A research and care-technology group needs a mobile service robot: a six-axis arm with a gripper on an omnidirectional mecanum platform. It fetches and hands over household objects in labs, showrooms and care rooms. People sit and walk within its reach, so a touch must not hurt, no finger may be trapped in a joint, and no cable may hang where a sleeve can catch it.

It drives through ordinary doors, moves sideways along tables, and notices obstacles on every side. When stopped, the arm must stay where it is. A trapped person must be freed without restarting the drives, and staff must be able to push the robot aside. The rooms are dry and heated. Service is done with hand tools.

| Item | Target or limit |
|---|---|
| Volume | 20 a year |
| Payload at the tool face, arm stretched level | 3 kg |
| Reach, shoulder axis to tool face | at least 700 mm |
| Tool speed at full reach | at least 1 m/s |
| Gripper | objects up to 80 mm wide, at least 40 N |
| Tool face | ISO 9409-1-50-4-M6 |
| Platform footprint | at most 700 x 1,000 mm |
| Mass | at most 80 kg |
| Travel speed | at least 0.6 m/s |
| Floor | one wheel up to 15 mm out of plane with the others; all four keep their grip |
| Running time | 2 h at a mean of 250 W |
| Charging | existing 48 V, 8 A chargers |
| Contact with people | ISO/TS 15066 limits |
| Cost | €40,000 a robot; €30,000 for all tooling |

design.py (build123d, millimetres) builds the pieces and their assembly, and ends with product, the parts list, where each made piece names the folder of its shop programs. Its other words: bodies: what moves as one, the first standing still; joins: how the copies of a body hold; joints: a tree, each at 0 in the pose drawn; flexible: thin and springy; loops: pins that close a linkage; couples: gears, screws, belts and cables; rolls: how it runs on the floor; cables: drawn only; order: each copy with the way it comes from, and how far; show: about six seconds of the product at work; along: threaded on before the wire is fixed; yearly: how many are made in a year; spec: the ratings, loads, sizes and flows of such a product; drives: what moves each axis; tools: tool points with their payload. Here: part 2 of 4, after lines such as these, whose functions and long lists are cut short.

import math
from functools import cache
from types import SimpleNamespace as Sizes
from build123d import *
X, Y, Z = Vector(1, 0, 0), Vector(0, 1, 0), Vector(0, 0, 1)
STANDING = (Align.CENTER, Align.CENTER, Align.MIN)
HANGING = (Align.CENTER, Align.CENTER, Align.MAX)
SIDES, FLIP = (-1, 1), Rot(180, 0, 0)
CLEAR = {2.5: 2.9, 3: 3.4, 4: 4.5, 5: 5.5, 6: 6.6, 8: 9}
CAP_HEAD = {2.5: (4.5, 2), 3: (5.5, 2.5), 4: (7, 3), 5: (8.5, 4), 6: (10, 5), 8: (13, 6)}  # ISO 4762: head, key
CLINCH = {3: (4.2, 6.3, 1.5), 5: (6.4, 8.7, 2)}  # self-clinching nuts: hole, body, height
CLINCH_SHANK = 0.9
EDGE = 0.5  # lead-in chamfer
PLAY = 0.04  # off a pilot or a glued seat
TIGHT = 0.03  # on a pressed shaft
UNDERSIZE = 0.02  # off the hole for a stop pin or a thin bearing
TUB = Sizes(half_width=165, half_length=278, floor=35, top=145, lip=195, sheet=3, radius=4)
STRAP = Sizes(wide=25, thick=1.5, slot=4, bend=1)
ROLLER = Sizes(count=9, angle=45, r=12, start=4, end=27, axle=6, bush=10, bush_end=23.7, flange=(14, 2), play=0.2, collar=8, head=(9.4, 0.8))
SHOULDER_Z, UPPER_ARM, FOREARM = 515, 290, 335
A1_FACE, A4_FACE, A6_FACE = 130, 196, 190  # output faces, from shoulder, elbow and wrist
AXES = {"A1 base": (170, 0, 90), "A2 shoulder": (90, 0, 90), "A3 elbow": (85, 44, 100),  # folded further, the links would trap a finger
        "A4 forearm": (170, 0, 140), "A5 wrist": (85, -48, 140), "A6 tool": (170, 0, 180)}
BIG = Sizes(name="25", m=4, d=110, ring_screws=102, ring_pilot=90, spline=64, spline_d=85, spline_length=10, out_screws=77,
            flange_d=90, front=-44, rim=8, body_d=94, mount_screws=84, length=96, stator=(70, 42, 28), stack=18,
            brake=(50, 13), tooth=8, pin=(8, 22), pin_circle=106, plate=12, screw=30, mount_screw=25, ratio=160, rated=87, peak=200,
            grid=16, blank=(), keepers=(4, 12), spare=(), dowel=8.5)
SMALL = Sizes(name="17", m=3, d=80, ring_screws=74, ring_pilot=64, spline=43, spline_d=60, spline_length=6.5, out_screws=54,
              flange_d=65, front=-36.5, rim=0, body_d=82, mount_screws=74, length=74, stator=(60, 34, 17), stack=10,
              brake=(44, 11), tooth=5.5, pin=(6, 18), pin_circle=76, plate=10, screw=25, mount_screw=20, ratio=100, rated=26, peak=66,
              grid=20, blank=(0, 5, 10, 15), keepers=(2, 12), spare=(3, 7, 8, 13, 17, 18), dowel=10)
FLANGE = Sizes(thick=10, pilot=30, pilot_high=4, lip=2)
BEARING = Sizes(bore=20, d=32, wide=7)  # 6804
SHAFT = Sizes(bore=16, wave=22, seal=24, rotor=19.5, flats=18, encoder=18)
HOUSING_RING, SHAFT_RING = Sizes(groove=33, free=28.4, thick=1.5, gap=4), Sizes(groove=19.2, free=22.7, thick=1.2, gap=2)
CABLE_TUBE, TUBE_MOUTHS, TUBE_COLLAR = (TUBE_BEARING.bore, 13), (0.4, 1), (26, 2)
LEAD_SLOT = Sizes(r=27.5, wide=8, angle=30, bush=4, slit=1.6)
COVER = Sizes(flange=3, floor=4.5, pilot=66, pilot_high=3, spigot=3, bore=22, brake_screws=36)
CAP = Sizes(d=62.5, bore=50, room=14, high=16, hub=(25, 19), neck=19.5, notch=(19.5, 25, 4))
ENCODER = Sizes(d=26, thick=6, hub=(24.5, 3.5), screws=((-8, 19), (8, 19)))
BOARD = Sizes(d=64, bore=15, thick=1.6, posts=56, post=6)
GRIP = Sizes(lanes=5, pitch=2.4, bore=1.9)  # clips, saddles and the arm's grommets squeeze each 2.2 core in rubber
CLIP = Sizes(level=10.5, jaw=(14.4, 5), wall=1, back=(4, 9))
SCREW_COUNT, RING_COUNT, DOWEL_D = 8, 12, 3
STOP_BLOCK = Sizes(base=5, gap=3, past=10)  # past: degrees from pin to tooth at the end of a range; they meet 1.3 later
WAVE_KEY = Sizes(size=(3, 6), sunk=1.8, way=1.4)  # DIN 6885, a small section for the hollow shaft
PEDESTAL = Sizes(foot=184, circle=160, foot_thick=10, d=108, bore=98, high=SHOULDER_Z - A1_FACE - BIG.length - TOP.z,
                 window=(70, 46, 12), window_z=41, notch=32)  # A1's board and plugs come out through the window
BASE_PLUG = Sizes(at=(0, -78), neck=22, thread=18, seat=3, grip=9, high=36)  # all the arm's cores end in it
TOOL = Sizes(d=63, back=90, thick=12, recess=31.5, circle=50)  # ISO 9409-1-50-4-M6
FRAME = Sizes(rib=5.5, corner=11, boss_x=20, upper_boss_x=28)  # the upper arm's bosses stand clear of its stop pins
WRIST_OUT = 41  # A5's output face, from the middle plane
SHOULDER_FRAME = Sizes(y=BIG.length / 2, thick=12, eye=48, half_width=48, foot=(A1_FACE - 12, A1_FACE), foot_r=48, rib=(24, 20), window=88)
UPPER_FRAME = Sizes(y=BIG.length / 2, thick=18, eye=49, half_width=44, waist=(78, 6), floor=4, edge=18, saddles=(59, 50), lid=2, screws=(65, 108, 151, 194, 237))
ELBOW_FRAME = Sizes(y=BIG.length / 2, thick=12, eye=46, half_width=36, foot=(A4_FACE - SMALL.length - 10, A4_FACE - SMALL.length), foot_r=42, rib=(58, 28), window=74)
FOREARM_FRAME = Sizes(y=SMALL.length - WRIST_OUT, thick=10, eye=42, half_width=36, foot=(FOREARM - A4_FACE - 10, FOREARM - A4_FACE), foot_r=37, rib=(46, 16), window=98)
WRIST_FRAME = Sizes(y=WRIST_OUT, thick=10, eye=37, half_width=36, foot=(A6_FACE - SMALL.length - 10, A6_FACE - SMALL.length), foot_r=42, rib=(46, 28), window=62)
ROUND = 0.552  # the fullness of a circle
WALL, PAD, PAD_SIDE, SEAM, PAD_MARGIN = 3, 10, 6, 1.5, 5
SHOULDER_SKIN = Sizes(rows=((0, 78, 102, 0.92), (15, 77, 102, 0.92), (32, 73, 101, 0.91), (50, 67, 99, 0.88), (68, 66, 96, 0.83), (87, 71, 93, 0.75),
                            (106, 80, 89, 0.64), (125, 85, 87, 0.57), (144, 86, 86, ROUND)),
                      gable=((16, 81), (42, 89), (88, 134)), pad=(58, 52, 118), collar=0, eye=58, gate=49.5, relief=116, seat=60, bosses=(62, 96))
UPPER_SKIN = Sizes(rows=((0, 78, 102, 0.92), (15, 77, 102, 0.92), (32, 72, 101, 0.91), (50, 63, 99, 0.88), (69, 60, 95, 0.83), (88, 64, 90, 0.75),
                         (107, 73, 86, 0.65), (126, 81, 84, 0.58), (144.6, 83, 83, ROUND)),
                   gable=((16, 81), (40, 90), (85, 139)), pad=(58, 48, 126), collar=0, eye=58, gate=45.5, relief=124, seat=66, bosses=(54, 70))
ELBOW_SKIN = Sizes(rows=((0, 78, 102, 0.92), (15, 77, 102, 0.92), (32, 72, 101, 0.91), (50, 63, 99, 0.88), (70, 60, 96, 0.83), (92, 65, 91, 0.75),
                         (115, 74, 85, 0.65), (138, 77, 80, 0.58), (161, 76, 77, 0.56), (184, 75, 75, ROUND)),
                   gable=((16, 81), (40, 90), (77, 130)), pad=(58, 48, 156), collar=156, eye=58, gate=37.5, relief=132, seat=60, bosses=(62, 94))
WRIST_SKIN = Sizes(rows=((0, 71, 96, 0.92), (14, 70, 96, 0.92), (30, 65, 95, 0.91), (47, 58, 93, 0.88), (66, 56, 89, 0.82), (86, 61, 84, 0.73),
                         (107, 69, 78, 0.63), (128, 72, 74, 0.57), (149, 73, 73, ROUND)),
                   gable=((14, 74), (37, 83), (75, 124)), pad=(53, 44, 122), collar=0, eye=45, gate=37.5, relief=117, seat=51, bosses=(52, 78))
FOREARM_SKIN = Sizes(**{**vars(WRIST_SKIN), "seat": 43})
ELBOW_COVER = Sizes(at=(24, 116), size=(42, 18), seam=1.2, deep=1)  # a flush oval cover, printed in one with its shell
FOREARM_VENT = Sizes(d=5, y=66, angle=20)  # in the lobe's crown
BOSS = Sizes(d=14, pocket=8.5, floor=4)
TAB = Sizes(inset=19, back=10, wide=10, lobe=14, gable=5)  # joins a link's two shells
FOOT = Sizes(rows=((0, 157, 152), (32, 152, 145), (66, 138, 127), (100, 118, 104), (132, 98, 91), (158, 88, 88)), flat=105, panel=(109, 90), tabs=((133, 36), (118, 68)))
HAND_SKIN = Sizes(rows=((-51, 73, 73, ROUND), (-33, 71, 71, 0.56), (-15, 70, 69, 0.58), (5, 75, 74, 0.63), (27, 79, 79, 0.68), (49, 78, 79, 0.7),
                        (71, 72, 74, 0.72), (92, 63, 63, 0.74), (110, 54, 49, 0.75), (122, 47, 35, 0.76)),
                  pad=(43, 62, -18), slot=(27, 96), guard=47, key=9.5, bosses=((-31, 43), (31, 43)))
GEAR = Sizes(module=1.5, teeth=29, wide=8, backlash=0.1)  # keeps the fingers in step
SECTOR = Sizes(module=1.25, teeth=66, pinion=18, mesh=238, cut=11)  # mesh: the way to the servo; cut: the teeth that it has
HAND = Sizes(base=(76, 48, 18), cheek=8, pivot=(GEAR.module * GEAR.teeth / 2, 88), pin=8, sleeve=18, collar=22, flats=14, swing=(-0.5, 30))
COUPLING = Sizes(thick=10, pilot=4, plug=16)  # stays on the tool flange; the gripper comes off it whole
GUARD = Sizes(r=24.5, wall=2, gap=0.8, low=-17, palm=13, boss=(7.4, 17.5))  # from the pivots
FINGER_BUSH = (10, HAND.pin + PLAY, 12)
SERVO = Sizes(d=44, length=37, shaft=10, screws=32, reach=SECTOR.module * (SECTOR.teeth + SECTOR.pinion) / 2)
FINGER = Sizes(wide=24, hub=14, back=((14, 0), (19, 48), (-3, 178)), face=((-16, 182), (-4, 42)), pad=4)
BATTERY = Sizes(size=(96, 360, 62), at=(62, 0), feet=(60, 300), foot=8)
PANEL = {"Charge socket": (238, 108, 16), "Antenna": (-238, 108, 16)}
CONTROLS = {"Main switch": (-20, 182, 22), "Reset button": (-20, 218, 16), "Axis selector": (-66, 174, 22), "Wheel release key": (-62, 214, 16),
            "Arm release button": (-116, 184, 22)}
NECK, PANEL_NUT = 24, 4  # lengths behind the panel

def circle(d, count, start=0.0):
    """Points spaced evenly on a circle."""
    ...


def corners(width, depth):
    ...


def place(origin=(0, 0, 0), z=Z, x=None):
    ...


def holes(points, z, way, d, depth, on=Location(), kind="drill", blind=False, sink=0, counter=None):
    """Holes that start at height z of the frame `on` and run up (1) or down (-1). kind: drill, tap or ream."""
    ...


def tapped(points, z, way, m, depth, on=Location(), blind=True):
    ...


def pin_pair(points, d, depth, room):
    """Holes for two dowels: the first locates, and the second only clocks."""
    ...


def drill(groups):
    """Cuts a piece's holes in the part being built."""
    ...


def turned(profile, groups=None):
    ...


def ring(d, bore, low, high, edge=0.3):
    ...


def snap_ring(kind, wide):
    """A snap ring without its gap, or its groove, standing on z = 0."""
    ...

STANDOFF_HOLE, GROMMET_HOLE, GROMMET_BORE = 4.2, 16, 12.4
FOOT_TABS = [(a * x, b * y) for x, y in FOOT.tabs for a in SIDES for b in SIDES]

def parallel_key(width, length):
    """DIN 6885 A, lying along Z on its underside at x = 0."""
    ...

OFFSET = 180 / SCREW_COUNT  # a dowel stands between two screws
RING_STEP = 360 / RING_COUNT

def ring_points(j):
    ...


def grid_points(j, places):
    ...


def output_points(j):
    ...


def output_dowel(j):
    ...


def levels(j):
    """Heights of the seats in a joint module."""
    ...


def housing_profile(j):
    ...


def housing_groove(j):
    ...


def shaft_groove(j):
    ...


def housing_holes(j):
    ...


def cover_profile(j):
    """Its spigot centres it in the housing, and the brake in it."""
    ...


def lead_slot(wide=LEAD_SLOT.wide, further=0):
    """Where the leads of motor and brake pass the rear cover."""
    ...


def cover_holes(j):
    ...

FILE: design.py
def flange_profile(j):
    pilot, back, seat = (FLANGE.pilot - PLAY) / 2, -FLANGE.thick, BEARING.wide + 1 - FLANGE.thick
    bore = BEARING.d / 2  # the ring slides under the wave spring
    recess, floor = TUBE_COLLAR[0] / 2 + 0.3, FLANGE.pilot_high - TUBE_COLLAR[1]
    return [(recess, FLANGE.pilot_high, 0.3), (pilot, FLANGE.pilot_high, EDGE), (pilot, 0), (j.flange_d / 2, 0, EDGE), (j.flange_d / 2, back - FLANGE.lip, EDGE),
            (j.spline_d / 2, back - FLANGE.lip, 0.3), (j.spline_d / 2, back), (bore, back, EDGE), (bore, seat), (CABLE_TUBE[0] / 2, seat, 0.3),
            (CABLE_TUBE[0] / 2, floor, EDGE), (recess, floor)]


def flange_holes(j):
    return Sizes(screws=holes(output_points(j), 0, -1, CLEAR[j.m], FLANGE.thick),
                 keepers=holes(grid_points(j, j.keepers), 0, -1, CLEAR[j.m], FLANGE.thick, counter=(2 * j.m, j.m + 0.5)),
                 dowel=holes(output_dowel(j), 0, -1, DOWEL_D, FLANGE.thick, kind="ream"))


def shaft_profile(j, stock=0):
    """stock: what the lathe leaves on the diameters that are ground."""
    z, tip = levels(j), BEARING.wide - FLANGE.thick
    end = z.outside - ENCODER.thick
    journal, wave, seal = ((d + stock) / 2 for d in (BEARING.bore + 0.01, SHAFT.wave + TIGHT, SHAFT.seal))
    rotor, encoder = (SHAFT.rotor - PLAY) / 2, (SHAFT.encoder - PLAY / 2) / 2
    return [(SHAFT.bore / 2, tip), (journal, tip, EDGE), (journal, -FLANGE.thick), (wave, -FLANGE.thick, 0.3), (wave, z.race), (seal, z.race, EDGE),
            (seal, z.bearing + BEARING.wide, 0.3), (journal, z.bearing + BEARING.wide), (journal, z.rotor + 0.4), (rotor, z.rotor),
            (rotor, z.outside - 0.5, 0.3), (encoder, z.outside - 0.5), (encoder, end, 0.3), (SHAFT.bore / 2, end)]


def tube_ends(j):
    return levels(j).board + 1, FLANGE.pilot_high


def tube_profile(j):
    """The collar's face holds the tube square, clear of the motor shaft."""
    (low, high), r, bore, (collar, thick) = tube_ends(j), (CABLE_TUBE[0] - PLAY / 2) / 2, CABLE_TUBE[1] / 2, TUBE_COLLAR
    return [(bore, low, TUBE_MOUTHS[0]), (r, low, 0.3), (r, high - thick), (collar / 2, high - thick, 0.3), (collar / 2, high, 0.3), (bore, high, TUBE_MOUTHS[1])]


def make_joint_housing(j):
    groove = housing_groove(j)
    with BuildPart() as housing:
        add(turned(housing_profile(j), housing_holes(j)))
        add(Pos(0, 0, groove.low) * snap_ring(HOUSING_RING, groove.wide), mode=Mode.SUBTRACT)
    return housing.part


def make_rear_cover(j):
    with BuildPart() as cover:
        add(turned(cover_profile(j), cover_holes(j)))
        extrude(lead_slot(), j.length + COVER.pilot_high, dir=-Z, mode=Mode.SUBTRACT)
    return cover.part


def make_lead_bush():
    with BuildPart() as bush:
        extrude(lead_slot(LEAD_SLOT.wide + 0.4), LEAD_SLOT.bush, dir=Z)  # squeezed in the slot
        extrude(lead_slot(LEAD_SLOT.slit, LEAD_SLOT.angle), LEAD_SLOT.bush, dir=Z, mode=Mode.SUBTRACT)
    return bush.part


def make_output_flange(j):
    return turned(flange_profile(j), flange_holes(j))


def wave_key_at(j):
    return Pos(SHAFT.wave / 2 - WAVE_KEY.sunk, 0, (levels(j).race - FLANGE.thick - 1) / 2)


def make_motor_shaft(j):
    groove = shaft_groove(j)
    with BuildPart() as shaft:
        add(turned(shaft_profile(j)))
        add(Pos(0, 0, groove.low) * snap_ring(SHAFT_RING, groove.wide), mode=Mode.SUBTRACT)
        add(wave_key_at(j) * parallel_key(*WAVE_KEY.size), mode=Mode.SUBTRACT)
        with Locations(*[(side * (SHAFT.flats / 2 + 1), 0, levels(j).brake + 1) for side in SIDES]):  # the brake disc floats on these flats
            Box(2, SHAFT.rotor, j.length, align=HANGING, mode=Mode.SUBTRACT)
    return shaft.part


def make_cable_tube(j):
    return turned(tube_profile(j))


def spline_holes(j):
    return Sizes(output=tapped(output_points(j) + grid_points(j, j.keepers + j.spare), -FLANGE.thick, -1, j.m, j.spline_length, blind=False))


def reducer_holes(j):
    return Sizes(ring=holes(ring_points(j), levels(j).race, -1, CLEAR[j.m], levels(j).race - j.front))


def make_circular_spline(j):
    return turned(ring(j.spline_d - PLAY, j.spline + 0.1, levels(j).spline, -FLANGE.thick), spline_holes(j))


def make_flexspline(j):
    r, top = j.spline / 2, j.front + 3
    return turned([(r - 0.6, -FLANGE.thick - 1), (r, -FLANGE.thick - 1), (r, top), (j.d / 2, top), (j.d / 2, j.front), (j.ring_pilot / 2, j.front, 0.3),
                   (j.ring_pilot / 2, top - 0.6), (r - 0.6, top - 0.6)], reducer_holes(j))


def raceway(j, play):
    """The vee between the two rings of the crossed roller bearing."""
    r, middle = j.spline_d / 2 + play, (levels(j).race + j.front + 3) / 2
    return [(r, middle - 3), (r + 3, middle), (r, middle + 3)]


def make_crossed_roller_inner_ring(j):
    r, bore, top = j.spline_d / 2, j.spline / 2 + 1, levels(j).spline
    return turned([(bore, j.front + 4), (r, j.front + 4), *raceway(j, 0), (r, top), (bore, top)])


def make_crossed_roller_outer_ring(j):
    r, top = j.spline_d / 2 + 0.05, levels(j).race
    return turned([(j.d / 2, j.front + 3), (r, j.front + 3), *raceway(j, 0.05), (r, top), (j.d / 2, top, 0.3)], reducer_holes(j))


def make_wave_generator(j):
    with BuildPart() as cam:
        add(turned(ring(j.spline - 1.3, SHAFT.wave, levels(j).race, -FLANGE.thick - 1)))
        Box(SHAFT.wave / 2 + WAVE_KEY.way, WAVE_KEY.size[0] + PLAY, j.length, align=(Align.MIN, Align.CENTER, Align.MAX), mode=Mode.SUBTRACT)
    return cam.part


def make_motor_stator(j):
    (d, bore, length), z = j.stator, levels(j)
    return turned([(d / 2 - PLAY / 2, z.stator, 0.3), (d / 2 - PLAY / 2, z.rotor - j.stack), (d / 2 - 2, z.rotor - j.stack), (d / 2 - 2, z.stator - length, 1.5),
                   (bore / 2, z.stator - length, 1.5), (bore / 2, z.stator, 1.5)])


def make_motor_rotor(j):
    return turned(ring(j.stator[1] - 1, SHAFT.rotor, levels(j).rotor - j.stack, levels(j).rotor, 0.1))


def brake_holes(j):
    return Sizes(back=tapped(circle(COVER.brake_screws, 3, 30), levels(j).rear, 1, 3, 5))


def make_brake(j):
    z, r = levels(j), (j.brake[0] - PLAY) / 2
    return turned([(12, z.rear), (r, z.rear, EDGE), (r, z.brake, EDGE), (12, z.brake), (12, z.brake - 1.4), (r - 2, z.brake - 1.4), (r - 2, z.brake - 3.6), (12, z.brake - 3.6)], brake_holes(j))


def make_brake_disc(j):
    top, r = levels(j).brake, j.brake[0] / 2 - 3
    with BuildPart() as disc:
        add(turned([(0, top), (11.5, top), (11.5, top - 1.5), (r, top - 1.5), (r, top - 3.5), (11.5, top - 3.5), (11.5, top - 10), (0, top - 10)]))
        with BuildSketch():
            Circle((SHAFT.rotor + PLAY) / 2)
            Rectangle(SHAFT.flats + 2 * PLAY, 2 * SHAFT.rotor, mode=Mode.INTERSECT)
        extrude(amount=-j.length, mode=Mode.SUBTRACT)
    return disc.part


def encoder_ring_holes(bore):
    d, length = ENCODER.hub
    return Sizes(set_screw=tapped([(0, -0.5 - length / 2)], -d / 2, 1, 2.5, (d - bore) / 2 + 0.2, Location(Plane.XZ), False))


def make_encoder_ring(bore):
    (d, length), end = ENCODER.hub, -ENCODER.thick
    return turned([(bore / 2, -0.5, 0.2), (d / 2, -0.5), (d / 2, -0.5 - length), (ENCODER.d / 2, -0.5 - length), (ENCODER.d / 2, end), (bore / 2, end)], encoder_ring_holes(bore))


def make_encoder_head():
    with BuildPart() as head:
        with BuildSketch():
            with Locations((0, 18)):
                RectangleRounded(22, 12, 2)
            Circle(CAP.bore / 2 - 1.5, mode=Mode.INTERSECT)
            Circle(ENCODER.d / 2 + 0.5, mode=Mode.SUBTRACT)
            with Locations(*ENCODER.screws):
                Circle(CLEAR[2.5] / 2, mode=Mode.SUBTRACT)
        extrude(amount=-ENCODER.thick)
    return head.part


def make_drive_board():
    with BuildPart() as board:
        with BuildSketch():
            Circle(BOARD.d / 2)
            Circle(BOARD.bore / 2, mode=Mode.SUBTRACT)
            with Locations(*circle(BOARD.posts, 3)):
                Circle(1.6, mode=Mode.SUBTRACT)
        extrude(amount=BOARD.thick)
    return board.part


# ---------------------------------------------------------------- Pedestal, link frames and tool flange


def stop_angles(axis):
    """Where a module's stop teeth stand, each between two screws, and where the link's pins that meet them stand."""
    free = AXES[axis][0] + STOP_BLOCK.past
    tooth = RING_STEP * math.ceil(free / RING_STEP)
    return Sizes(teeth=sorted({tooth, 360 - tooth}), pins=sorted({tooth - free, free - tooth}))


def stop_block_holes(j):
    return Sizes(ring=holes([ring_points(j)[k] for k in (-1, 0)], STOP_BLOCK.base, -1, CLEAR[j.m], STOP_BLOCK.base))


def make_stop_block(j):
    with BuildPart() as block:
        with BuildSketch() as outline:
            with BuildLine(mode=Mode.PRIVATE) as middle:
                CenterArc((0, 0), j.ring_screws / 2, -RING_STEP / 2, RING_STEP)
            SlotArc(middle.edge(), 2 * j.m + 1)
        extrude(amount=STOP_BLOCK.base, dir=Z)
        with BuildSketch():
            add(outline.sketch)
            Rectangle(2 * j.d, j.tooth, mode=Mode.INTERSECT)
        extrude(amount=-levels(j).race - STOP_BLOCK.gap, dir=Z)
        drill(stop_block_holes(j))
    return block.part


def sunk(j, thick):
    """The counterbore that lets a module's screws serve in a thicker eye."""
    return (2 * j.m, thick - j.plate) if thick > j.plate else None


def mount_holes(j, on, thick):
    """The seat for a module's rear cover."""
    outer = -j.length - thick
    return dict(seat=holes([(0, 0)], outer, 1, COVER.pilot, thick, on, "ream", sink=COVER.pilot + 1),
                mount=holes(circle(j.mount_screws, SCREW_COUNT, OFFSET), outer, 1, CLEAR[j.m], thick, on, counter=sunk(j, thick)),
                mount_dowel=holes(circle(j.mount_screws, 1), outer, 1, DOWEL_D + 0.2, thick, on))


def output_holes(j, on, axis, thick):
    """The seat for a module's output flange."""
    return dict(pilot=holes([(0, 0)], thick, -1, FLANGE.pilot, thick, on, "ream"),
                output=holes(output_points(j), thick, -1, CLEAR[j.m], thick, on, counter=sunk(j, thick)),
                output_dowel=holes(output_dowel(j), thick, -1, DOWEL_D + 0.2, thick, on),
                stops=holes([circle(j.pin_circle, 1, a)[0] for a in stop_angles(axis).pins], 0, 1, j.pin[0] - UNDERSIZE, j.plate, on, "ream", blind=AXES[axis][0] > 135 or thick > j.plate))


PEDESTAL_PROFILE = [(PEDESTAL.bore / 2, 0, EDGE), (PEDESTAL.foot / 2, 0, EDGE), (PEDESTAL.foot / 2, PEDESTAL.foot_thick, 1), (PEDESTAL.d / 2, PEDESTAL.foot_thick, 6),
                    (PEDESTAL.d / 2, PEDESTAL.high, 1), (COVER.pilot / 2, PEDESTAL.high, EDGE), (COVER.pilot / 2, PEDESTAL.high - BIG.plate, EDGE),
                    (PEDESTAL.bore / 2, PEDESTAL.high - BIG.plate)]
A1_ON_PEDESTAL = Pos(0, 0, PEDESTAL.high + BIG.length) * Rot(0, 0, -90)
PEDESTAL_HOLES = Sizes(**{**mount_holes(BIG, A1_ON_PEDESTAL, BIG.plate), "seat": []},
                       foot=holes(circle(PEDESTAL.circle, 4, 45), PEDESTAL.foot_thick, -1, CLEAR[8], PEDESTAL.foot_thick),
                       dowels=pin_pair(circle(PEDESTAL.circle, 2), 8, PEDESTAL.foot_thick, 0.3))


def make_pedestal():
    with BuildPart() as pedestal:
        add(turned(PEDESTAL_PROFILE, PEDESTAL_HOLES))
        with BuildSketch(Plane.XZ), Locations((0, PEDESTAL.window_z)):
            RectangleRounded(*PEDESTAL.window)
        extrude(amount=PEDESTAL.d, mode=Mode.SUBTRACT)
        with BuildSketch():  # round the base socket
            SlotCenterPoint((0, -PEDESTAL.foot / 2), BASE_PLUG.at, PEDESTAL.notch)
        extrude(amount=PEDESTAL.foot_thick, mode=Mode.SUBTRACT)
    return pedestal.part


# Each link: the module that turns it, and the module that it carries, in the link's own frame
LINKS = {"Shoulder": Sizes(frame=SHOULDER_FRAME, skin=SHOULDER_SKIN, axis="A1 base", inner=BIG, outer=BIG,
                           driven=place((0, 0, A1_FACE), -Z, Y), carries=place((0, -BIG.length / 2, 0), -Y, -Z)),
         "Upper arm": Sizes(frame=UPPER_FRAME, skin=UPPER_SKIN, axis="A2 shoulder", inner=BIG, outer=BIG,
                            driven=place((0, BIG.length / 2, 0), Y, Z), carries=place((0, -BIG.length / 2, UPPER_ARM), -Y, Z)),
         "Elbow": Sizes(frame=ELBOW_FRAME, skin=ELBOW_SKIN, axis="A3 elbow", inner=BIG, outer=SMALL,
                        driven=place((0, BIG.length / 2, 0), Y, Z), carries=place((0, 0, A4_FACE), Z, Y)),
         "Forearm": Sizes(frame=FOREARM_FRAME, skin=FOREARM_SKIN, axis="A4 forearm", inner=SMALL, outer=SMALL,
                          driven=place((0, 0, FOREARM - A4_FACE), -Z, Y), carries=place((0, -WRIST_OUT, 0), -Y, -Z)),
         "Wrist": Sizes(frame=WRIST_FRAME, skin=WRIST_SKIN, axis="A5 wrist", inner=SMALL, outer=SMALL,
                        driven=place((0, WRIST_OUT, 0), Y, Z), carries=place((0, 0, A6_FACE), Z, Y))}
ON_SIDE = Location(Plane.XZ)  # points are (x, z), heights are -y


def boss_points(skin):
    x = FRAME.upper_boss_x if skin is UPPER_SKIN else FRAME.boss_x
    return [(side * x, z) for side in SIDES for z in skin.bosses]


def frame_holes(link):
    f, bosses = link.frame, boss_points(link.skin)
    if f is UPPER_FRAME:
        bosses += [(x, UPPER_ARM - z) for x, z in bosses]
    inner, outer = (f.thick if f is UPPER_FRAME else j.plate for j in (link.inner, link.outer))
    groups = Sizes(**output_holes(link.inner, link.driven, link.axis, inner), **mount_holes(link.outer, link.carries, outer),
                   shell=tapped(bosses, -f.y - f.thick, 1, 4, 9 if f is UPPER_FRAME else f.thick, ON_SIDE, f is UPPER_FRAME))
    groups.seat[0].sink = 0
    groups.lead = holes([] if f is UPPER_FRAME else [(0, f.window)], -f.y - f.thick, 1, GROMMET_HOLE, f.thick, ON_SIDE)
    return groups


def keyhole(r, half_width, length):
    """A round seat that runs into a strip."""
    with BuildSketch() as outline:
        Circle(r)
        Rectangle(2 * half_width, length, align=(Align.CENTER, Align.MIN))
        if r > half_width:
            fillet(outline.vertices().filter_by(lambda v: 1 < v.Y < r), FRAME.corner)
    return outline.sketch


def angle_frame(link):
    """A ribbed angle: its eye sits on a pitch joint and its foot on a roll joint."""
    f, (rib_start, rib_edge), wide = link.frame, link.frame.rib, 2 * link.frame.half_width
    with BuildPart() as frame:
        extrude(Plane.XZ.offset(-f.y) * keyhole(f.eye, f.half_width, f.foot[1]), f.thick, dir=Y)
        extrude(Plane.XY.offset(f.foot[0]) * keyhole(f.foot_r, f.half_width, f.y + f.thick), f.foot[1] - f.foot[0], dir=Z)
        with BuildSketch(Plane.XZ.offset(-rib_edge)), Locations((0, f.foot[0])):
            Rectangle(wide, f.foot[0] - rib_start, align=(Align.CENTER, Align.MAX))
            RectangleRounded(wide - 2 * FRAME.rib, f.foot[0], FRAME.corner, align=(Align.CENTER, Align.MAX), mode=Mode.SUBTRACT)
        extrude(amount=rib_edge - f.y)
        if f is SHOULDER_FRAME:  # its heel is rounded to clear the shell
            with BuildSketch(Plane.XY.offset(f.foot[1])):
                Rectangle(2 * wide, wide, align=(Align.CENTER, Align.MIN))
                RectangleRounded(wide, 2 * (f.y + f.thick), FRAME.corner, mode=Mode.SUBTRACT)
            extrude(amount=f.foot[0] - f.foot[1] - FRAME.corner - 1, mode=Mode.SUBTRACT)
        drill(frame_holes(link))
    return frame.part


def make_shoulder_frame():
    return angle_frame(LINKS["Shoulder"])


def make_elbow_frame():
    return angle_frame(LINKS["Elbow"])


def make_forearm_frame():
    return angle_frame(LINKS["Forearm"])


def make_wrist_frame():
    return angle_frame(LINKS["Wrist"])


LID_SCREWS = [(side * (UPPER_FRAME.half_width - FRAME.rib / 2), z) for side in SIDES for z in UPPER_FRAME.screws]
BOX_HOLES = Sizes(lid=tapped(LID_SCREWS, -UPPER_FRAME.edge, -1, 3, 7, ON_SIDE))
LID_HOLES = Sizes(box=holes(LID_SCREWS, UPPER_FRAME.lid, -1, CLEAR[3], UPPER_FRAME.lid))


def box_outline(inset=0, wider=0):
    """The upper arm's box, whose ends wrap round the two modules."""
    f = UPPER_FRAME
    with BuildSketch() as outline:
        Rectangle(2 * (f.half_width + wider - inset), UPPER_ARM, align=(Align.CENTER, Align.MIN))
        for z, r in zip((0, UPPER_ARM), f.saddles):
            with Locations((0, z)):
                Circle(r + inset, mode=Mode.SUBTRACT)
        fillet(outline.vertices(), 9 if inset else 2)
    return outline.sketch


def make_upper_arm_frame():
    """A box between two thick eyes; its lid closes the section."""
    f, (start, thin) = UPPER_FRAME, UPPER_FRAME.waist
    with BuildPart() as frame:
        with BuildSketch(Plane.XZ.offset(-f.y)) as side:
            with Locations((0, 0), (0, UPPER_ARM)):
                Circle(f.eye)
            Rectangle(2 * f.half_width, UPPER_ARM, align=(Align.CENTER, Align.MIN))
            fillet(side.vertices().filter_by(lambda v: 1 < v.Y < UPPER_ARM - 1), 2 * FRAME.corner)
        extrude(amount=-f.thick)
        with BuildSketch(Plane.XZ.offset(-f.y - thin)), Locations((0, UPPER_ARM / 2)):
            Rectangle(2 * f.eye, UPPER_ARM - 2 * start)
        extrude(amount=-f.thick, mode=Mode.SUBTRACT)
        extrude(Plane.XZ.offset(-f.edge) * box_outline(), f.y - f.edge, dir=Y)
        extrude(Plane.XZ.offset(-f.edge) * box_outline(FRAME.rib), f.y + thin - f.floor - f.edge, dir=Y, mode=Mode.SUBTRACT)
        drill(frame_holes(LINKS["Upper arm"]))
        drill(BOX_HOLES)
    return frame.part


def make_upper_arm_lid():
    with BuildPart() as lid:
        extrude(box_outline(wider=1), UPPER_FRAME.lid, dir=Z)
        drill(LID_HOLES)
    return lid.part


TOOL_PROFILE = [(FLANGE.pilot / 2, 0, EDGE), (TOOL.back / 2, 0, EDGE), (TOOL.back / 2, TOOL.thick - 5, EDGE), (TOOL.d / 2, TOOL.thick - 5), (TOOL.d / 2, TOOL.thick, 0.3),
                (TOOL.recess / 2, TOOL.thick, EDGE), (TOOL.recess / 2, TOOL.thick - 6), (FLANGE.pilot / 2, TOOL.thick - 6)]
TOOL_HOLES = Sizes(output=holes(output_points(SMALL), TOOL.thick, -1, CLEAR[3], TOOL.thick, counter=(6, 7)),
                   output_dowel=holes(output_dowel(SMALL), TOOL.thick, -1, DOWEL_D + 0.2, TOOL.thick),
                   stops=holes(circle(SMALL.pin_circle, 1), 0, 1, SMALL.pin[0] - UNDERSIZE, TOOL.thick - 5, kind="ream"),
                   tool=tapped(circle(TOOL.circle, 4, 45), TOOL.thick, -1, 6, TOOL.thick, blind=False),
                   pin=holes(circle(TOOL.circle, 1), TOOL.thick, -1, 6, TOOL.thick, kind="ream"))


def make_tool_flange():
    return turned(TOOL_PROFILE, TOOL_HOLES)


# ---------------------------------------------------------------- Shells and pads


def arch(wide, high, full, whole=True):
    """A half section standing on the middle plane, or one side of it."""
    with BuildSketch() as section:
        with BuildLine():
            Bezier((wide, 0), (wide, full * high), (full * wide, high), (0, high))
            if whole:
                Bezier((0, high), (-full * wide, high), (-wide, full * high), (-wide, 0))
                Line((-wide, 0), (wide, 0))
            else:
                Polyline((0, high), (0, 0), (wide, 0))
        make_face()
    return section.face()


@cache
def half_body(rows, inset=0, padded=False):
    """One side of a limb, lofted through its rows, or set in under its skin or its pad. Rows that start on the pitch axis end in a round lobe."""
    rows = [(z, w - inset - padded * PAD_SIDE * ((1 - k) / (1 - ROUND))**2, h - inset - padded * PAD, k) for z, w, h, k in rows]
    with BuildPart() as limb:
        loft([Pos(0, 0, z) * arch(*section) for z, *section in rows])
        if rows[0][0] == 0:
            revolve(arch(*rows[0][1:], False), Axis.Y, 180)
    return limb.part


def pad_zone(skin, grow=0):
    """A pad's outline, drawn out along the pitch axis: a round cheek that runs into a collar."""
    end, r = skin.rows[-1][:2]
    with BuildPart() as zone:
        with BuildSketch(Plane.XZ) as outline:
            if skin is HAND_SKIN:
                middle, cheek, collar = skin.pad
                with Locations((0, middle)):
                    Ellipse(cheek + grow, cheek + 8 + grow)
                with Locations((0, collar + grow)):
                    Rectangle(200, 60, align=(Align.CENTER, Align.MAX))
                fillet(outline.vertices().filter_by(lambda v: abs(v.X) < cheek - 1 and v.Y < middle), 7 - grow)
            else:
                lobe, neck, collar = skin.pad[0] + grow, skin.pad[1] + grow, skin.pad[2] - grow
                waist = min(skin.rows, key=lambda row: row[1])[0]
                with BuildLine():
                    CenterArc((0, 0), lobe, -90, 90)
                    Spline((lobe, 0), (neck, waist), tangents=[(0, 1), (0, 1)])
                    Spline((neck, waist), (r - 3, collar), tangents=[(0, 1), (1, 0)])
                    Polyline((r - 3, collar), (r + 20, collar), (r + 20, end + 5), (0, end + 5))
                    mirror(about=Plane.YZ)
                make_face()
        extrude(amount=130, both=True)
    return zone.part


def lobe_bodies(skin):
    """A lobe's outer body, and the recess that its pad fills."""
    return half_body(skin.rows), pad_zone(skin) - half_body(skin.rows, padded=True)


def lobe_room(skin):
    return half_body(skin.rows, WALL) - (pad_zone(skin, WALL) - half_body(skin.rows, WALL, True))


def lobe_pad(skin):
    with BuildPart() as pad:
        add(half_body(skin.rows))
        add(pad_zone(skin), mode=Mode.INTERSECT)
        add(half_body(skin.rows, padded=True), mode=Mode.SUBTRACT)
    return pad.part


def tab_points(skin):
    end, r = skin.rows[-1][:2]
    return [(side * (r - TAB.inset), end - TAB.back) for side in SIDES]


def tabs(points):
    """Screw tabs that reach out to the shell's wall."""
    with BuildSketch(Plane.XZ) as outline, Locations(*[(x + math.copysign(15, x), z) for x, z in points]):
        SlotCenterToCenter(30, TAB.wide)
    return outline.sketch


def roof(skin, inset=0, start=0):
    """A gable's outline, set in from its roof line; the upper arm has a roof at each end."""
    end = skin.rows[-1][0]
    (x0, z0), (x1, z1) = skin.gable[-2:]
    eave = UPPER_ARM / 2 if skin is UPPER_SKIN else end + 20
    line = [*skin.gable[:-1], (x0 + (x1 - x0) * (eave - z0) / (z1 - z0), eave)]
    if skin is UPPER_SKIN:
        line += [(x, UPPER_ARM - z) for x, z in line[-2::-1]]
    with BuildSketch(Plane.XZ) as outline:
        Polygon(*line, *[(-x, z) for x, z in line[::-1]], align=None)
        if inset:
            offset(amount=-inset, kind=Kind.INTERSECTION)
        fillet(outline.vertices().filter_by(lambda v: abs(v.X) < x0 + 1), 25 - inset)
        if start:
            Rectangle(400, 2 * start, mode=Mode.SUBTRACT)
    return outline.sketch


def screw_pockets(points, seat):
    """Holes through the bosses that stand on a link's frame; the pad hides them."""
    return holes(points, -seat - BOSS.floor - 60, 1, CLEAR[4], BOSS.floor + 60, ON_SIDE, counter=(BOSS.pocket, 60))


def cover_seam(skin):
    (length, wide), seam = ELBOW_COVER.size, ELBOW_COVER.seam
    with BuildPart() as groove:
        with BuildSketch(Plane.YZ), Locations(ELBOW_COVER.at):
            SlotOverall(length, wide, rotation=90)
            SlotOverall(length - 2 * seam, wide - 2 * seam, rotation=90, mode=Mode.SUBTRACT)
        extrude(amount=-100)
        add(half_body(skin.rows, ELBOW_COVER.deep), mode=Mode.SUBTRACT)
    return groove.part


def lobe_shell(skin):
    outer, recess = lobe_bodies(skin)
    with BuildPart() as room:
        add(lobe_room(skin))
        with BuildSketch(Plane.XZ):  # the wall toward the next link, open round the module and the cables
            Rectangle(200, 2 * skin.gable[-1][1] - 20)
            Circle(skin.eye, mode=Mode.SUBTRACT)
            Rectangle(2 * skin.gate, 105, align=(Align.CENTER, Align.MIN), mode=Mode.SUBTRACT)
            add(Plane.XZ.to_local_coords(roof(skin, WALL)), mode=Mode.SUBTRACT)
        extrude(amount=SEAM + WALL, both=True, mode=Mode.SUBTRACT)
        with BuildSketch(Plane.XZ.offset(-skin.seat)), Locations(*boss_points(skin)):
            Circle(BOSS.d / 2)
        extrude(amount=-60, mode=Mode.SUBTRACT)
        extrude(tabs(tab_points(skin)), TAB.lobe, both=True, mode=Mode.SUBTRACT)
    with BuildPart() as shell:
        add(outer)
        add(recess, mode=Mode.SUBTRACT)
        add(room.part, mode=Mode.SUBTRACT)
        Box(200, 2 * SEAM, 2 * skin.relief, mode=Mode.SUBTRACT)  # running gap
        if skin is ELBOW_SKIN:
            add(cover_seam(skin), mode=Mode.SUBTRACT)
        if skin is FOREARM_SKIN:
            drill(Sizes(vent=holes([(0, FOREARM_VENT.y)], -skin.rows[0][1], 1, FOREARM_VENT.d, 4 * WALL, Rot(0, -FOREARM_VENT.angle, 0))))
        drill(Sizes(frame=screw_pockets(boss_points(skin), skin.seat), tabs=holes(tab_points(skin), 0, -1, 2.3, TAB.lobe, ON_SIDE)))
    return shell.part


def gable_length(skin):
    return UPPER_ARM if skin is UPPER_SKIN else skin.rows[-1][0]


def gable_body(skin, inward=0, inset=0, start=0):
    """The half column opposite a lobe, under its roof."""
    with BuildPart() as column:
        Cylinder(skin.rows[-1][1] - inward, gable_length(skin), align=STANDING, rotation=(0, 0, 90))
        extrude(roof(skin, inset, start), 120, dir=-Y, mode=Mode.INTERSECT)
    return column.part


def gable_tabs(skin):
    return tab_points(skin) + ([(x, UPPER_ARM - z) for x, z in tab_points(skin)] if skin is UPPER_SKIN else [])


def gable_screws(skin):
    return holes(gable_tabs(skin), TAB.gable + 60, -1, 3.4, TAB.gable + 60, ON_SIDE, counter=(7, 60))


def gable_pad(skin, proud=0):
    with BuildPart() as pad:
        add(gable_body(skin, -proud, PAD_MARGIN, skin.collar))
        Cylinder(skin.rows[-1][1] - PAD, 3 * UPPER_ARM, rotation=(0, 0, 90), mode=Mode.SUBTRACT)
    return pad.part


def gable_shell(skin):
    with BuildPart() as room:
        add(gable_body(skin, PAD + WALL, WALL))
        if skin.collar:
            add(split(gable_body(skin, WALL, WALL), Plane.XY.offset(skin.collar - WALL), Keep.BOTTOM, mode=Mode.PRIVATE))
        extrude(tabs(gable_tabs(skin)), TAB.gable, both=True, mode=Mode.SUBTRACT)
    with BuildPart() as shell:
        add(gable_body(skin))
        add(gable_pad(skin, 1), mode=Mode.SUBTRACT)
        add(room.part, mode=Mode.SUBTRACT)
        drill(Sizes(tabs=gable_screws(skin)))
    return shell.part


def make_lobe_shell(link):
    return lobe_shell(LINKS[link].skin)


def make_lobe_pad(link):
    return lobe_pad(LINKS[link].skin)


def make_gable_shell(link):
    return gable_shell(LINKS[link].skin)


def make_gable_pad(link):
    return gable_pad(LINKS[link].skin)


def bell(inset, flat):
    """Half of the foot's body, toward -Y."""
    with BuildPart() as body:
        loft([Pos(0, 0, z) * Rot(0, 0, 180) * arch(r - 1.15 * inset, (near if flat else r) - 1.15 * inset, ROUND) for z, r, near in FOOT.rows])
        if flat:
            split(bisect_by=Plane.XZ.offset(FOOT.flat - 2 * inset), keep=Keep.BOTTOM)
    return body.part


def panel_outline(grow):
    with BuildSketch(Plane.XZ.offset(FOOT.flat - WALL)) as outline:
        Ellipse(FOOT.panel[0] + grow, FOOT.panel[1] + grow)
        Rectangle(300, 150, align=(Align.CENTER, Align.MAX), mode=Mode.SUBTRACT)
    return outline.sketch


def foot_cover(flat):
    points = [(x, y) for x, y in FOOT_TABS if y < 0]
    with BuildPart() as room:
        add(bell(WALL, flat))
        with BuildSketch():
            for x, y in points:
                SlotCenterPoint((1.1 * x, 1.1 * y), (x, y), 12)
        extrude(amount=12, mode=Mode.SUBTRACT)
    with BuildPart() as cover:
        add(bell(0, flat))
        add(room.part, mode=Mode.SUBTRACT)
        split(bisect_by=Plane.XZ.offset(0.4), keep=Keep.TOP)
        if flat:
            extrude(panel_outline(0.5), WALL, dir=-Y, mode=Mode.SUBTRACT)
            with BuildSketch(Plane.XZ.offset(FOOT.flat)), Locations((0, 42)):  # hand hole behind the panel
                SlotOverall(130, 56)
            extrude(amount=-2 * WALL, mode=Mode.SUBTRACT)
        drill(Sizes(tabs=holes(points, 0, 1, 2.3, 12)))
    return cover.part


def make_front_foot_cover():
    return foot_cover(True)


def make_rear_foot_cover():
    return foot_cover(False)


def make_foot_panel():
    with BuildPart() as panel:
        extrude(panel_outline(0), WALL + 1, dir=-Y)
        fillet(panel.faces().sort_by(Axis.Y)[0].edges().filter_by(GeomType.LINE, reverse=True), 1.5)
    return panel.part


# ---------------------------------------------------------------- Gripper

INSIDE = HAND.base[1] / 2  # the cheeks' inner faces
CHEEK_SCREWS, CHEEK_DOWELS = [[(side * x, (COUPLING.thick + HAND.base[2]) / 2) for side in SIDES] for x in (30, 18)]
PIVOTS = [(side * HAND.pivot[0], HAND.pivot[1]) for side in SIDES]
SERVO_AT = tuple(a + b for a, b in zip(HAND.pivot, *circle(2 * SERVO.reach, 1, SECTOR.mesh)))
COUPLING_PROFILE = [(COUPLING.plug / 2, -COUPLING.pilot, EDGE), ((TOOL.recess - PLAY) / 2, -COUPLING.pilot, EDGE), ((TOOL.recess - PLAY) / 2, 0),  # ISO 9409-1 pilot
                    ((TOOL.d - PLAY) / 2, 0, 0.3), ((TOOL.d - PLAY) / 2, COUPLING.thick, EDGE), (COUPLING.plug / 2, COUPLING.thick, EDGE)]
COUPLING_HOLES = Sizes(flange=holes(circle(TOOL.circle, 4, 45), COUPLING.thick, -1, CLEAR[6], COUPLING.thick, counter=(10.5, 6.5)),
                       pin=holes(circle(TOOL.circle, 1, 90), COUPLING.thick, -1, 6.2, COUPLING.thick),
                       base=[hole for side in SIDES for hole in tapped([(0, COUPLING.thick / 2)], side * TOOL.d / 2, -side, 5, 11, Location(Plane.YZ))])
HAND_HOLES = Sizes(seat=holes([(0, 0)], EDGE, 1, TOOL.d, COUPLING.thick - EDGE, blind=True),
                   coupling=[hole for side in SIDES for hole in holes([(0, COUPLING.thick / 2)], side * HAND.base[0] / 2, -side, CLEAR[5], 7, Location(Plane.YZ))],
                   plug=holes([(0, 0)], HAND.base[2], -1, COUPLING.plug, HAND.base[2] - COUPLING.thick, sink=COUPLING.plug + 1),
                   cheeks=[hole for side in SIDES for hole in tapped(CHEEK_SCREWS, side * INSIDE, -side, 4, 10, ON_SIDE)],
                   dowels=[hole for side in SIDES for hole in holes(CHEEK_DOWELS, side * INSIDE, -side, DOWEL_D, 6, ON_SIDE, "ream", True)])
CHEEK_HOLES = Sizes(base=holes(CHEEK_SCREWS, 0, 1, CLEAR[4], HAND.cheek), dowels=pin_pair(CHEEK_DOWELS, DOWEL_D, HAND.cheek, 0.2),
                    pivots=holes(PIVOTS, HAND.cheek, -1, HAND.pin, HAND.cheek, kind="ream"),
                    servo=holes(circle(SERVO.screws, 4, 45), HAND.cheek, -1, CLEAR[3], HAND.cheek, Pos(*SERVO_AT)),
                    guard=holes([(0, HAND.pivot[1] + GUARD.boss[1])], 0, 1, CLEAR[3], HAND.cheek),
                    shell=tapped(HAND_SKIN.bosses, 0, 1, 4, HAND.cheek, blind=False), windows=holes([SERVO_AT, (0, HAND.pivot[1] - 15)], 0, 1, 22, HAND.cheek))


def make_gripper_coupling():
    return turned(COUPLING_PROFILE, COUPLING_HOLES)


def make_gripper_base():
    """A bridge whose two legs straddle the coupling."""
    with BuildPart() as base:
        with BuildSketch(Plane.XY.offset(EDGE)):
            RectangleRounded(*HAND.base[:2], 2)
        extrude(amount=HAND.base[2] - EDGE)
        drill(HAND_HOLES)
    return base.part


def make_gripper_cheek():
    low, high = COUPLING.thick + 0.3, HAND.pivot[1] + GUARD.boss[1] + 4
    with BuildPart() as cheek:
        with BuildSketch() as outline:
            with Locations((0, (low + high) / 2)):
                Rectangle(HAND.base[0], high - low)
            fillet(outline.vertices().group_by(Axis.Y)[-1], 20)
            fillet(outline.vertices().group_by(Axis.Y)[0], 2)
        extrude(amount=HAND.cheek)
        drill(CHEEK_HOLES)
    return cheek.part


def gear_outline(teeth, module):
    """Involute teeth of 20 degrees, the first on +X."""
    pitch, pressure = module * teeth / 2, math.radians(20)
    base, root, tip = pitch * math.cos(pressure), pitch - 1.25 * module, pitch + module
    half, start = (math.pi * module / 2 - GEAR.backlash) / (2 * pitch) + math.tan(pressure) - pressure, max(base, root)

    def flank(r, tooth, side):
        roll = math.acos(min(base / r, 1))
        angle = 2 * math.pi * tooth / teeth + side * (half - math.tan(roll) + roll)
        return r * math.cos(angle), r * math.sin(angle)

    with BuildSketch() as outline:
        with BuildLine():
            for k in range(teeth):
                for side in SIDES:
                    if root < base:
                        Line(flank(root, k, side), flank(base, k, side))
                    Spline(*[flank(start + (tip - start) * n / 4, k, side) for n in range(5)])
                RadiusArc(flank(tip, k, -1), flank(tip, k, 1), -tip)
                RadiusArc(flank(root, k, 1), flank(root, k + 1, -1), -root)
        make_face()
    return outline.sketch

SLEEVE_END, FINGER_SEAT = 2 * INSIDE - 0.4, INSIDE - 0.2 - FINGER.wide / 2
GEAR_TIP, SECTOR_TIP, PINION_TIP = (module * (teeth / 2 + 1) for module, teeth in ((GEAR.module, GEAR.teeth), (SECTOR.module, SECTOR.teeth), (SECTOR.module, SECTOR.pinion)))
FINGER_GEAR_PROFILE = [(FINGER_BUSH[0] / 2, 0), (GEAR_TIP, 0), (GEAR_TIP, GEAR.wide), (HAND.collar / 2, GEAR.wide), (HAND.collar / 2, FINGER_SEAT),
                       (HAND.sleeve / 2, FINGER_SEAT), (HAND.sleeve / 2, SLEEVE_END, EDGE), (FINGER_BUSH[0] / 2, SLEEVE_END)]
PINION_PROFILE = ring(2 * PINION_TIP, SERVO.shaft, 0, GEAR.wide, 0)
PINION_KEY = (3, SERVO.shaft / 2 + 1.4)  # DIN 6885


def make_finger_gear():
    with BuildPart() as gear:
        add(turned([(min(r, HAND.collar / 2), *rest) for r, *rest in FINGER_GEAR_PROFILE if (r, *rest) != (GEAR_TIP, GEAR.wide)]))
        extrude(gear_outline(GEAR.teeth, GEAR.module), GEAR.wide, dir=Z)  # an odd count, so that two like gears mesh
        Hole(FINGER_BUSH[0] / 2)
        with Locations(*[(side * (HAND.flats / 2 + 2), 0, FINGER_SEAT) for side in SIDES]):
            Box(4, HAND.sleeve, SLEEVE_END, align=STANDING, mode=Mode.SUBTRACT)
    return gear.part


def make_gripper_pinion():
    with BuildPart() as pinion:
        extrude(gear_outline(SECTOR.pinion, SECTOR.module), GEAR.wide, dir=Z)
        Hole(SERVO.shaft / 2)
        Box(PINION_KEY[1], PINION_KEY[0], GEAR.wide, align=(Align.MIN, Align.CENTER, Align.MIN), mode=Mode.SUBTRACT)
    return pinion.part


SECTOR_BORE = (HAND.flats + PLAY, HAND.sleeve + PLAY, 1)


def sector_blank():
    """A fan of whole teeth about the way to the servo in mid swing, with a collar that bears on the finger."""
    pitch = 360 / SECTOR.teeth
    middle = pitch * math.ceil((SECTOR.mesh + sum(HAND.swing) / 2) / pitch)
    with BuildPart() as blank:
        with BuildSketch() as outline:
            ends = [circle(4 * SECTOR_TIP, 1, middle + side * pitch * SECTOR.cut / 2)[0] for side in SIDES]
            flanks = [circle(2 * SECTOR_TIP - 10, 1, middle + side * pitch * SECTOR.cut / 2)[0] for side in SIDES]
            roots = circle(HAND.collar, 2, middle - 90)
            Polygon(roots[0], flanks[0], *ends, flanks[1], roots[1], align=None)
            Circle(SECTOR_TIP, mode=Mode.INTERSECT)
            Circle(FINGER.hub + 1)
            fillet(outline.vertices().filter_by(lambda v: math.hypot(v.X, v.Y) < SECTOR_TIP - 1 and v.Y < -1), 6)
        extrude(amount=GEAR.wide)
        Cylinder(FINGER.hub - 1, FINGER_SEAT, align=STANDING)
    return blank.part


def make_finger_sector():
    with BuildPart() as sector:
        add(sector_blank())
        extrude(gear_outline(SECTOR.teeth, SECTOR.module), FINGER_SEAT, dir=Z, mode=Mode.INTERSECT)
        with BuildSketch():
            RectangleRounded(*SECTOR_BORE)
        extrude(amount=FINGER_SEAT, mode=Mode.SUBTRACT)
    return sector.part


def make_gear_guard():
    """One half of the palm: it walls the gears off from the fingers' slot. z = 0 is the middle plane, and the pivots lie on X."""
    span, face = 2 * HAND.pivot[0], FINGER.wide / 2 + GUARD.gap
    with BuildPart() as guard:
        with BuildSketch(Plane.XY.offset(face)):
            SlotCenterToCenter(span, 2 * GUARD.r)
            with Locations((0, GUARD.low)):
                Rectangle(3 * span, span, align=(Align.CENTER, Align.MAX), mode=Mode.SUBTRACT)
            with Locations(*circle(span, 2)):
                Circle(FINGER.hub - 0.4, mode=Mode.SUBTRACT)
        extrude(amount=GUARD.wall)
        with BuildSketch(Plane.XY.offset(face)):
            SlotCenterToCenter(span, 2 * (GUARD.r + GUARD.wall))
            SlotCenterToCenter(span, 2 * GUARD.r, mode=Mode.SUBTRACT)
            with Locations((0, HAND_SKIN.slot[1] - HAND.pivot[1] + GUARD.gap)):
                Rectangle(3 * span, span, align=(Align.CENTER, Align.MAX), mode=Mode.SUBTRACT)
            with Locations((0, GUARD.boss[1])):
                Circle(GUARD.boss[0] / 2)
                Rectangle(GUARD.boss[0], GUARD.r - GUARD.boss[1], align=(Align.CENTER, Align.MIN))
        extrude(amount=INSIDE - face)
        with BuildSketch(Plane.XY.offset(face)), Locations((0, GUARD.r / 2 - 2)):
            RectangleRounded(GUARD.palm, GUARD.r + 2, 3)
        extrude(amount=GUARD.gap / 2 - face)
        drill(Sizes(screw=holes([(0, GUARD.boss[1])], INSIDE, -1, 2.3, 10)))
    return guard.part


def make_finger():
    """Z is the pivot; the finger points along Y and grips toward -X."""
    with BuildPart() as finger:
        with BuildSketch() as outline:
            with BuildLine():
                Spline(*FINGER.back, tangents=[(0, 1), (-0.2, 1)])
                Polyline(FINGER.back[-1], *FINGER.face, (-FINGER.hub, 0))
                CenterArc((0, 0), FINGER.hub, 180, 180)
            make_face()
            fillet(outline.vertices().sort_by(Axis.Y)[-2], 6)
        extrude(amount=FINGER.wide / 2, both=True)
        with BuildSketch():
            Circle(HAND.sleeve / 2 + 0.15)
            Rectangle(HAND.flats + 0.3, 2 * HAND.sleeve, mode=Mode.INTERSECT)
        extrude(amount=INSIDE, both=True, mode=Mode.SUBTRACT)
    return finger.part


FINGER_PAD = (math.dist(*FINGER.face) - 2, FINGER.wide)


def make_finger_pad():
    with BuildPart() as pad:
        with BuildSketch():
            RectangleRounded(*FINGER_PAD, 3)
        extrude(amount=FINGER.pad)
    return pad.part


def make_gripper_shell():
    outer, recess = lobe_bodies(HAND_SKIN)
    nose, seat = HAND_SKIN.rows[-1][0], INSIDE + HAND.cheek
    with BuildPart() as room:
        add(lobe_room(HAND_SKIN))
        split(bisect_by=Plane.XY.offset(nose - WALL), keep=Keep.BOTTOM)
        with BuildSketch(Plane.XY.offset(HAND_SKIN.slot[1])):  # the slot's floor keeps a hand from the pinion
            Rectangle(200, 200)
            Rectangle(2 * HAND_SKIN.guard, 200, mode=Mode.SUBTRACT)
        extrude(amount=-WALL, mode=Mode.SUBTRACT)
        with BuildSketch(Plane.XZ.offset(-seat)), Locations(*HAND_SKIN.bosses):
            Circle(BOSS.d / 2)
        extrude(amount=-60, mode=Mode.SUBTRACT)
    with BuildPart() as shell:
        add(outer)
        add(recess, mode=Mode.SUBTRACT)
        add(room.part, mode=Mode.SUBTRACT)
        with Locations((0, 0, HAND_SKIN.slot[1])):
            Box(200, HAND_SKIN.slot[0], nose, align=STANDING, mode=Mode.SUBTRACT)
        drill(Sizes(cheek=screw_pockets(HAND_SKIN.bosses, seat),
                    key=holes([(0, COUPLING.thick / 2)], -100, 1, HAND_SKIN.key, 200, Location(Plane.YZ))))  # for the coupling's screws
    return shell.part


def make_gripper_pad():
    return lobe_pad(HAND_SKIN)


SERVO_HOLES = Sizes(back=tapped(circle(SERVO.screws, 4, 45), 0, 1, 3, 6))


def make_gripper_servo():
    r, bore = SERVO.d / 2, SERVO.shaft / 2 + 2.05
    return turned([(0, 0), (r, 0, 1), (r, SERVO.length, 1), (bore, SERVO.length), (bore, SERVO.length - 12), (0, SERVO.length - 12)], SERVO_HOLES)


def make_gripper_servo_shaft():
    r, tip = (SERVO.shaft - PLAY) / 2, 2 * INSIDE - 1
    with BuildPart() as shaft:
        add(turned([(0, SERVO.length - 12), (r + 2, SERVO.length - 12), (r + 2, tip - GEAR.wide), (r, tip - GEAR.wide), (r, tip, EDGE), (0, tip)]))
        with Locations((0, 0, tip - 1)):
            Box(PINION_KEY[1] - 0.2, PINION_KEY[0] - PLAY, GEAR.wide - 1, align=(Align.MIN, Align.CENTER, Align.MAX))
    return shaft.part


# ---------------------------------------------------------------- Bought parts


def screw(head, m, length, key, top, socket):
    with BuildPart() as piece:
        add(turned([(0, -length), (m / 2, -length, 0.1 * m), *head, (0, top)]))
        with BuildSketch(Plane.XY.offset(top)):
            RegularPolygon(key / 2, 6, major_radius=False)
        extrude(amount=-socket, mode=Mode.SUBTRACT)
    return piece.part


def make_cap_screw(m, length):
    d, key = CAP_HEAD[m]
    return screw([(m / 2, 0), (d / 2, 0), (d / 2, m, 0.1 * m)], m, length, key, m, 0.55 * m)


def make_button_screw(m, length):
    return screw([(m / 2, 0), (0.95 * m, 0), (0.95 * m, 0.08 * m), (0.8 * m, 0.3 * m), (0.42 * m, 0.55 * m)], m, length, 0.62 * m, 0.55 * m, 0.35 * m)


def make_flanged_screw(m, length):
    d, thick = ROLLER.head
    return screw([(m / 2, 0), (d / 2, 0), (d / 2, thick), (0.9 * m, thick), (0.42 * m, 0.55 * m)], m, length, 0.62 * m, 0.55 * m, 0.35 * m)


def make_set_screw(m, length):
    return screw([(m / 2, 0)], m, length, m / 2, 0, 0.4 * length)


def make_countersunk_screw(m, length):
    return screw([(m / 2, -0.62 * m), (1.12 * m, 0)], m, length, 0.62 * m, 0, 0.44 * m)


def make_tapping_screw(d, length):
    return turned([(0, -length), (0.3, -length), (d / 2, 0.8 * d - length), (d / 2, 0), (0.95 * d, 0), (0.95 * d, 0.83 * d, 1), (0, 0.83 * d)])


def make_dowel(d, length):
    return turned([(0, 0), (d / 2, 0, 0.3), (d / 2, length, 0.3), (0, length)])


def make_stop_pin(d, length):
    return make_dowel(d + 0.01, length)  # m6


def make_lock_nut():
    with BuildPart() as nut:
        with BuildSketch():
            RegularPolygon(6.5, 6, major_radius=False)
        extrude(amount=6.8)
        Cylinder(5.8, 9.2, align=STANDING)
        Hole(4)
    return nut.part


def make_clinch_nut(m):
    hole, d, high = CLINCH[m]
    return turned([(m / 2, -CLINCH_SHANK), (hole / 2, -CLINCH_SHANK), (hole / 2, 0), (d / 2, 0), (d / 2, high), (m / 2, high)])


def make_board_post():
    with BuildPart() as post:
        with BuildSketch():
            RegularPolygon(2.5, 6, major_radius=False)
        extrude(amount=BOARD.post)
        Cylinder(1.5, 5, align=HANGING)
        with Locations((0, 0, BOARD.post)):
            Hole(1.5, 5)
    return post.part


def make_ring(d, bore, length, edge=0.3):
    """A bush, sleeve, washer, seal or bearing ring."""
    return turned(ring(d, bore, 0, length, edge))


def make_snap_ring(kind):
    with BuildPart() as clip:
        add(snap_ring(kind, kind.thick))
        Box(kind.groove, kind.gap, kind.thick, align=(Align.MIN, Align.CENTER, Align.MIN), mode=Mode.SUBTRACT)
    return clip.part


def ball_track(bearing, play):
    r, middle = (2 * bearing.bore + bearing.d) / 6 - 0.1 + play, bearing.wide / 2
    return [(r, 0.6 * middle), (r - 0.3 * middle, middle), (r, 1.4 * middle)]


def make_bearing_inner_ring(bearing):
    track, bore = ball_track(bearing, 0), bearing.bore / 2
    return turned([(bore, 0, 0.2), (track[0][0], 0, 0.2), *track, (track[0][0], bearing.wide, 0.2), (bore, bearing.wide, 0.2)])


def make_bearing_outer_ring(bearing):
    """With the bearing's seals, which lie a little under its faces."""
    r, wide, wall, track = bearing.d / 2, bearing.wide, (bearing.d - bearing.bore) / 6, ball_track(bearing, 0.05)
    lip = track[0][0]
    return turned([(lip, 0.3), (r - wall, 0.3), (r - wall, 0), (r, 0, 0.2), (r, wide, 0.2), (r - wall, wide), (r - wall, wide - 0.3), (lip, wide - 0.3), *track[::-1]])


def core_seats():
    """A row of holes along X, each a little narrower than its core."""
    with BuildSketch() as row, GridLocations(GRIP.pitch, 0, GRIP.lanes, 1):
        Circle(GRIP.bore / 2)
    return row.sketch


def make_cable_saddle():
    with BuildPart() as saddle:
        Box(18, 12, 8.5, align=STANDING)
        extrude(place((0, 0, 5), Y, X) * core_seats(), 6, both=True, mode=Mode.SUBTRACT)
    return saddle.part


def make_cable_clip():
    """It stands under a board screw, and grips the cores before they turn into the joint."""
    (near, far), level = CLIP.back, CLIP.level - BOARD.thick
    with BuildPart() as clip:
        with BuildSketch():
            Circle(3)
            Rectangle(far, 6, align=(Align.MAX, Align.CENTER))
            Circle(1.6, mode=Mode.SUBTRACT)
        extrude(amount=CLIP.wall)
        with BuildSketch(Plane.YZ.offset(-far)):
            Rectangle(6, level, align=(Align.CENTER, Align.MIN))
            with Locations((0, level)):
                RectangleRounded(*CLIP.jaw, CLIP.wall)
        extrude(amount=far - near)
        extrude(place((0, 0, level), X, Y) * core_seats(), far, both=True, mode=Mode.SUBTRACT)
    return clip.part


def make_drive_plug(plug):
    return turned([(0, 0), (plug.d / 2, 0, EDGE), (plug.d / 2, plug.length - 4), (plug.d / 2 - 1.2, plug.length), (0, plug.length)])


def make_grommet(wall, bore=GROMMET_BORE):
    r = GROMMET_HOLE / 2
    return turned([(bore / 2, 2), (r + 2, 2, 1), (r + 2, 0), (r, 0), (r, -wall), (r + 0.8, -wall), (r - 0.5, -wall - 2), (bore / 2, -wall - 2)])


def make_grip_grommet(wall):
    with BuildPart() as grommet:
        add(make_grommet(wall, 0))
        extrude(core_seats(), 2 * wall, both=True, mode=Mode.SUBTRACT)
    return grommet.part


def unit_holes(unit):
    return Sizes(feet=tapped(corners(*unit.screws), 0, 1, 4, 11))


def make_unit(unit, fins=0):
    """A boxed electrical unit with threaded feet."""
    with BuildPart() as box:
        with BuildSketch():
            RectangleRounded(*unit.size[:2], 4)
        extrude(amount=unit.size[2])
        chamfer(box.edges().group_by(Axis.Z)[-1], 1.5)
        if fins:
            with Locations((0, 0, unit.size[2])), GridLocations(unit.size[0] / (fins + 1), 0, fins, 1):
                Box(4, unit.size[1], 5, align=HANGING, mode=Mode.SUBTRACT)
        drill(unit_holes(unit))
    return box.part


def make_battery():
    with BuildPart() as pack:
        with BuildSketch():
            RectangleRounded(*BATTERY.size[:2], 4)
        extrude(amount=BATTERY.size[2])
        chamfer(pack.edges().group_by(Axis.Z)[-1], 1.5)
        with Locations(*corners(*BATTERY.feet)):
            Cylinder(BATTERY.foot / 2, TUB.sheet, align=HANGING)
    return pack.part


def make_battery_strap():
    length, high = BATTERY.size[1], BATTERY.size[2] + TUB.sheet
    with BuildPart() as strap:
        with BuildSketch(Plane.YZ), Locations((0, high / 2)):
            RectangleRounded(length + 2 * STRAP.thick, high + 2 * STRAP.thick, STRAP.bend + STRAP.thick)
            RectangleRounded(length, high, STRAP.bend, mode=Mode.SUBTRACT)
        extrude(amount=STRAP.wide / 2, both=True)
    return strap.part


def neck(d):
    """The threaded neck of a switch or socket; the panel's face is z = 0."""
    return [(0, -NECK), (d / 2, -NECK, EDGE), (d / 2, 0)]


def make_rotary_switch(d, handle):
    with BuildPart() as switch:
        add(turned([*neck(d), (d / 2 + 4, 0), (d / 2 + 4, 5, 1), (d / 2 - 2, 5), (d / 2 - 2, 1), (0, 1)]))
        Box(d - 6, handle, 18, align=STANDING)
    return switch.part


def make_reset_button():
    d = CONTROLS["Reset button"][2]
    return turned([*neck(d), (d / 2 + 3, 0), (d / 2 + 3, 5, 1), (d / 2, 5), (d / 2, 3), (0, 3)])


def make_arm_release_button():
    """A broad head, for a foot to press while both hands guide the arm."""
    d = CONTROLS["Arm release button"][2]
    return turned([*neck(d), (d / 2 + 4, 0), (d / 2 + 4, 8, 1), (d / 2, 8), (d / 2, 13), (20, 13), (20, 21, 3), (0, 21)])


def make_charge_socket():
    """With its sprung cap shut."""
    d = PANEL["Charge socket"][2]
    return turned([*neck(d), (d / 2 + 4, 0), (d / 2 + 4, 4), (d / 2 + 5, 4), (d / 2 + 5, 9, 1.5), (0, 9)])


def make_antenna():
    d = PANEL["Antenna"][2]
    return turned([*neck(d), (d / 2 + 10, 0), (d / 2 + 8, 22, 4), (0, 22)])


def make_base_socket():
    b, top = BASE_PLUG, BASE_PLUG.seat + BASE_PLUG.grip
    return turned([*neck(b.neck), (b.neck / 2 + 3, 0), (b.neck / 2 + 3, b.seat, EDGE), (b.thread / 2, b.seat), (b.thread / 2, top, EDGE), (0, top)])
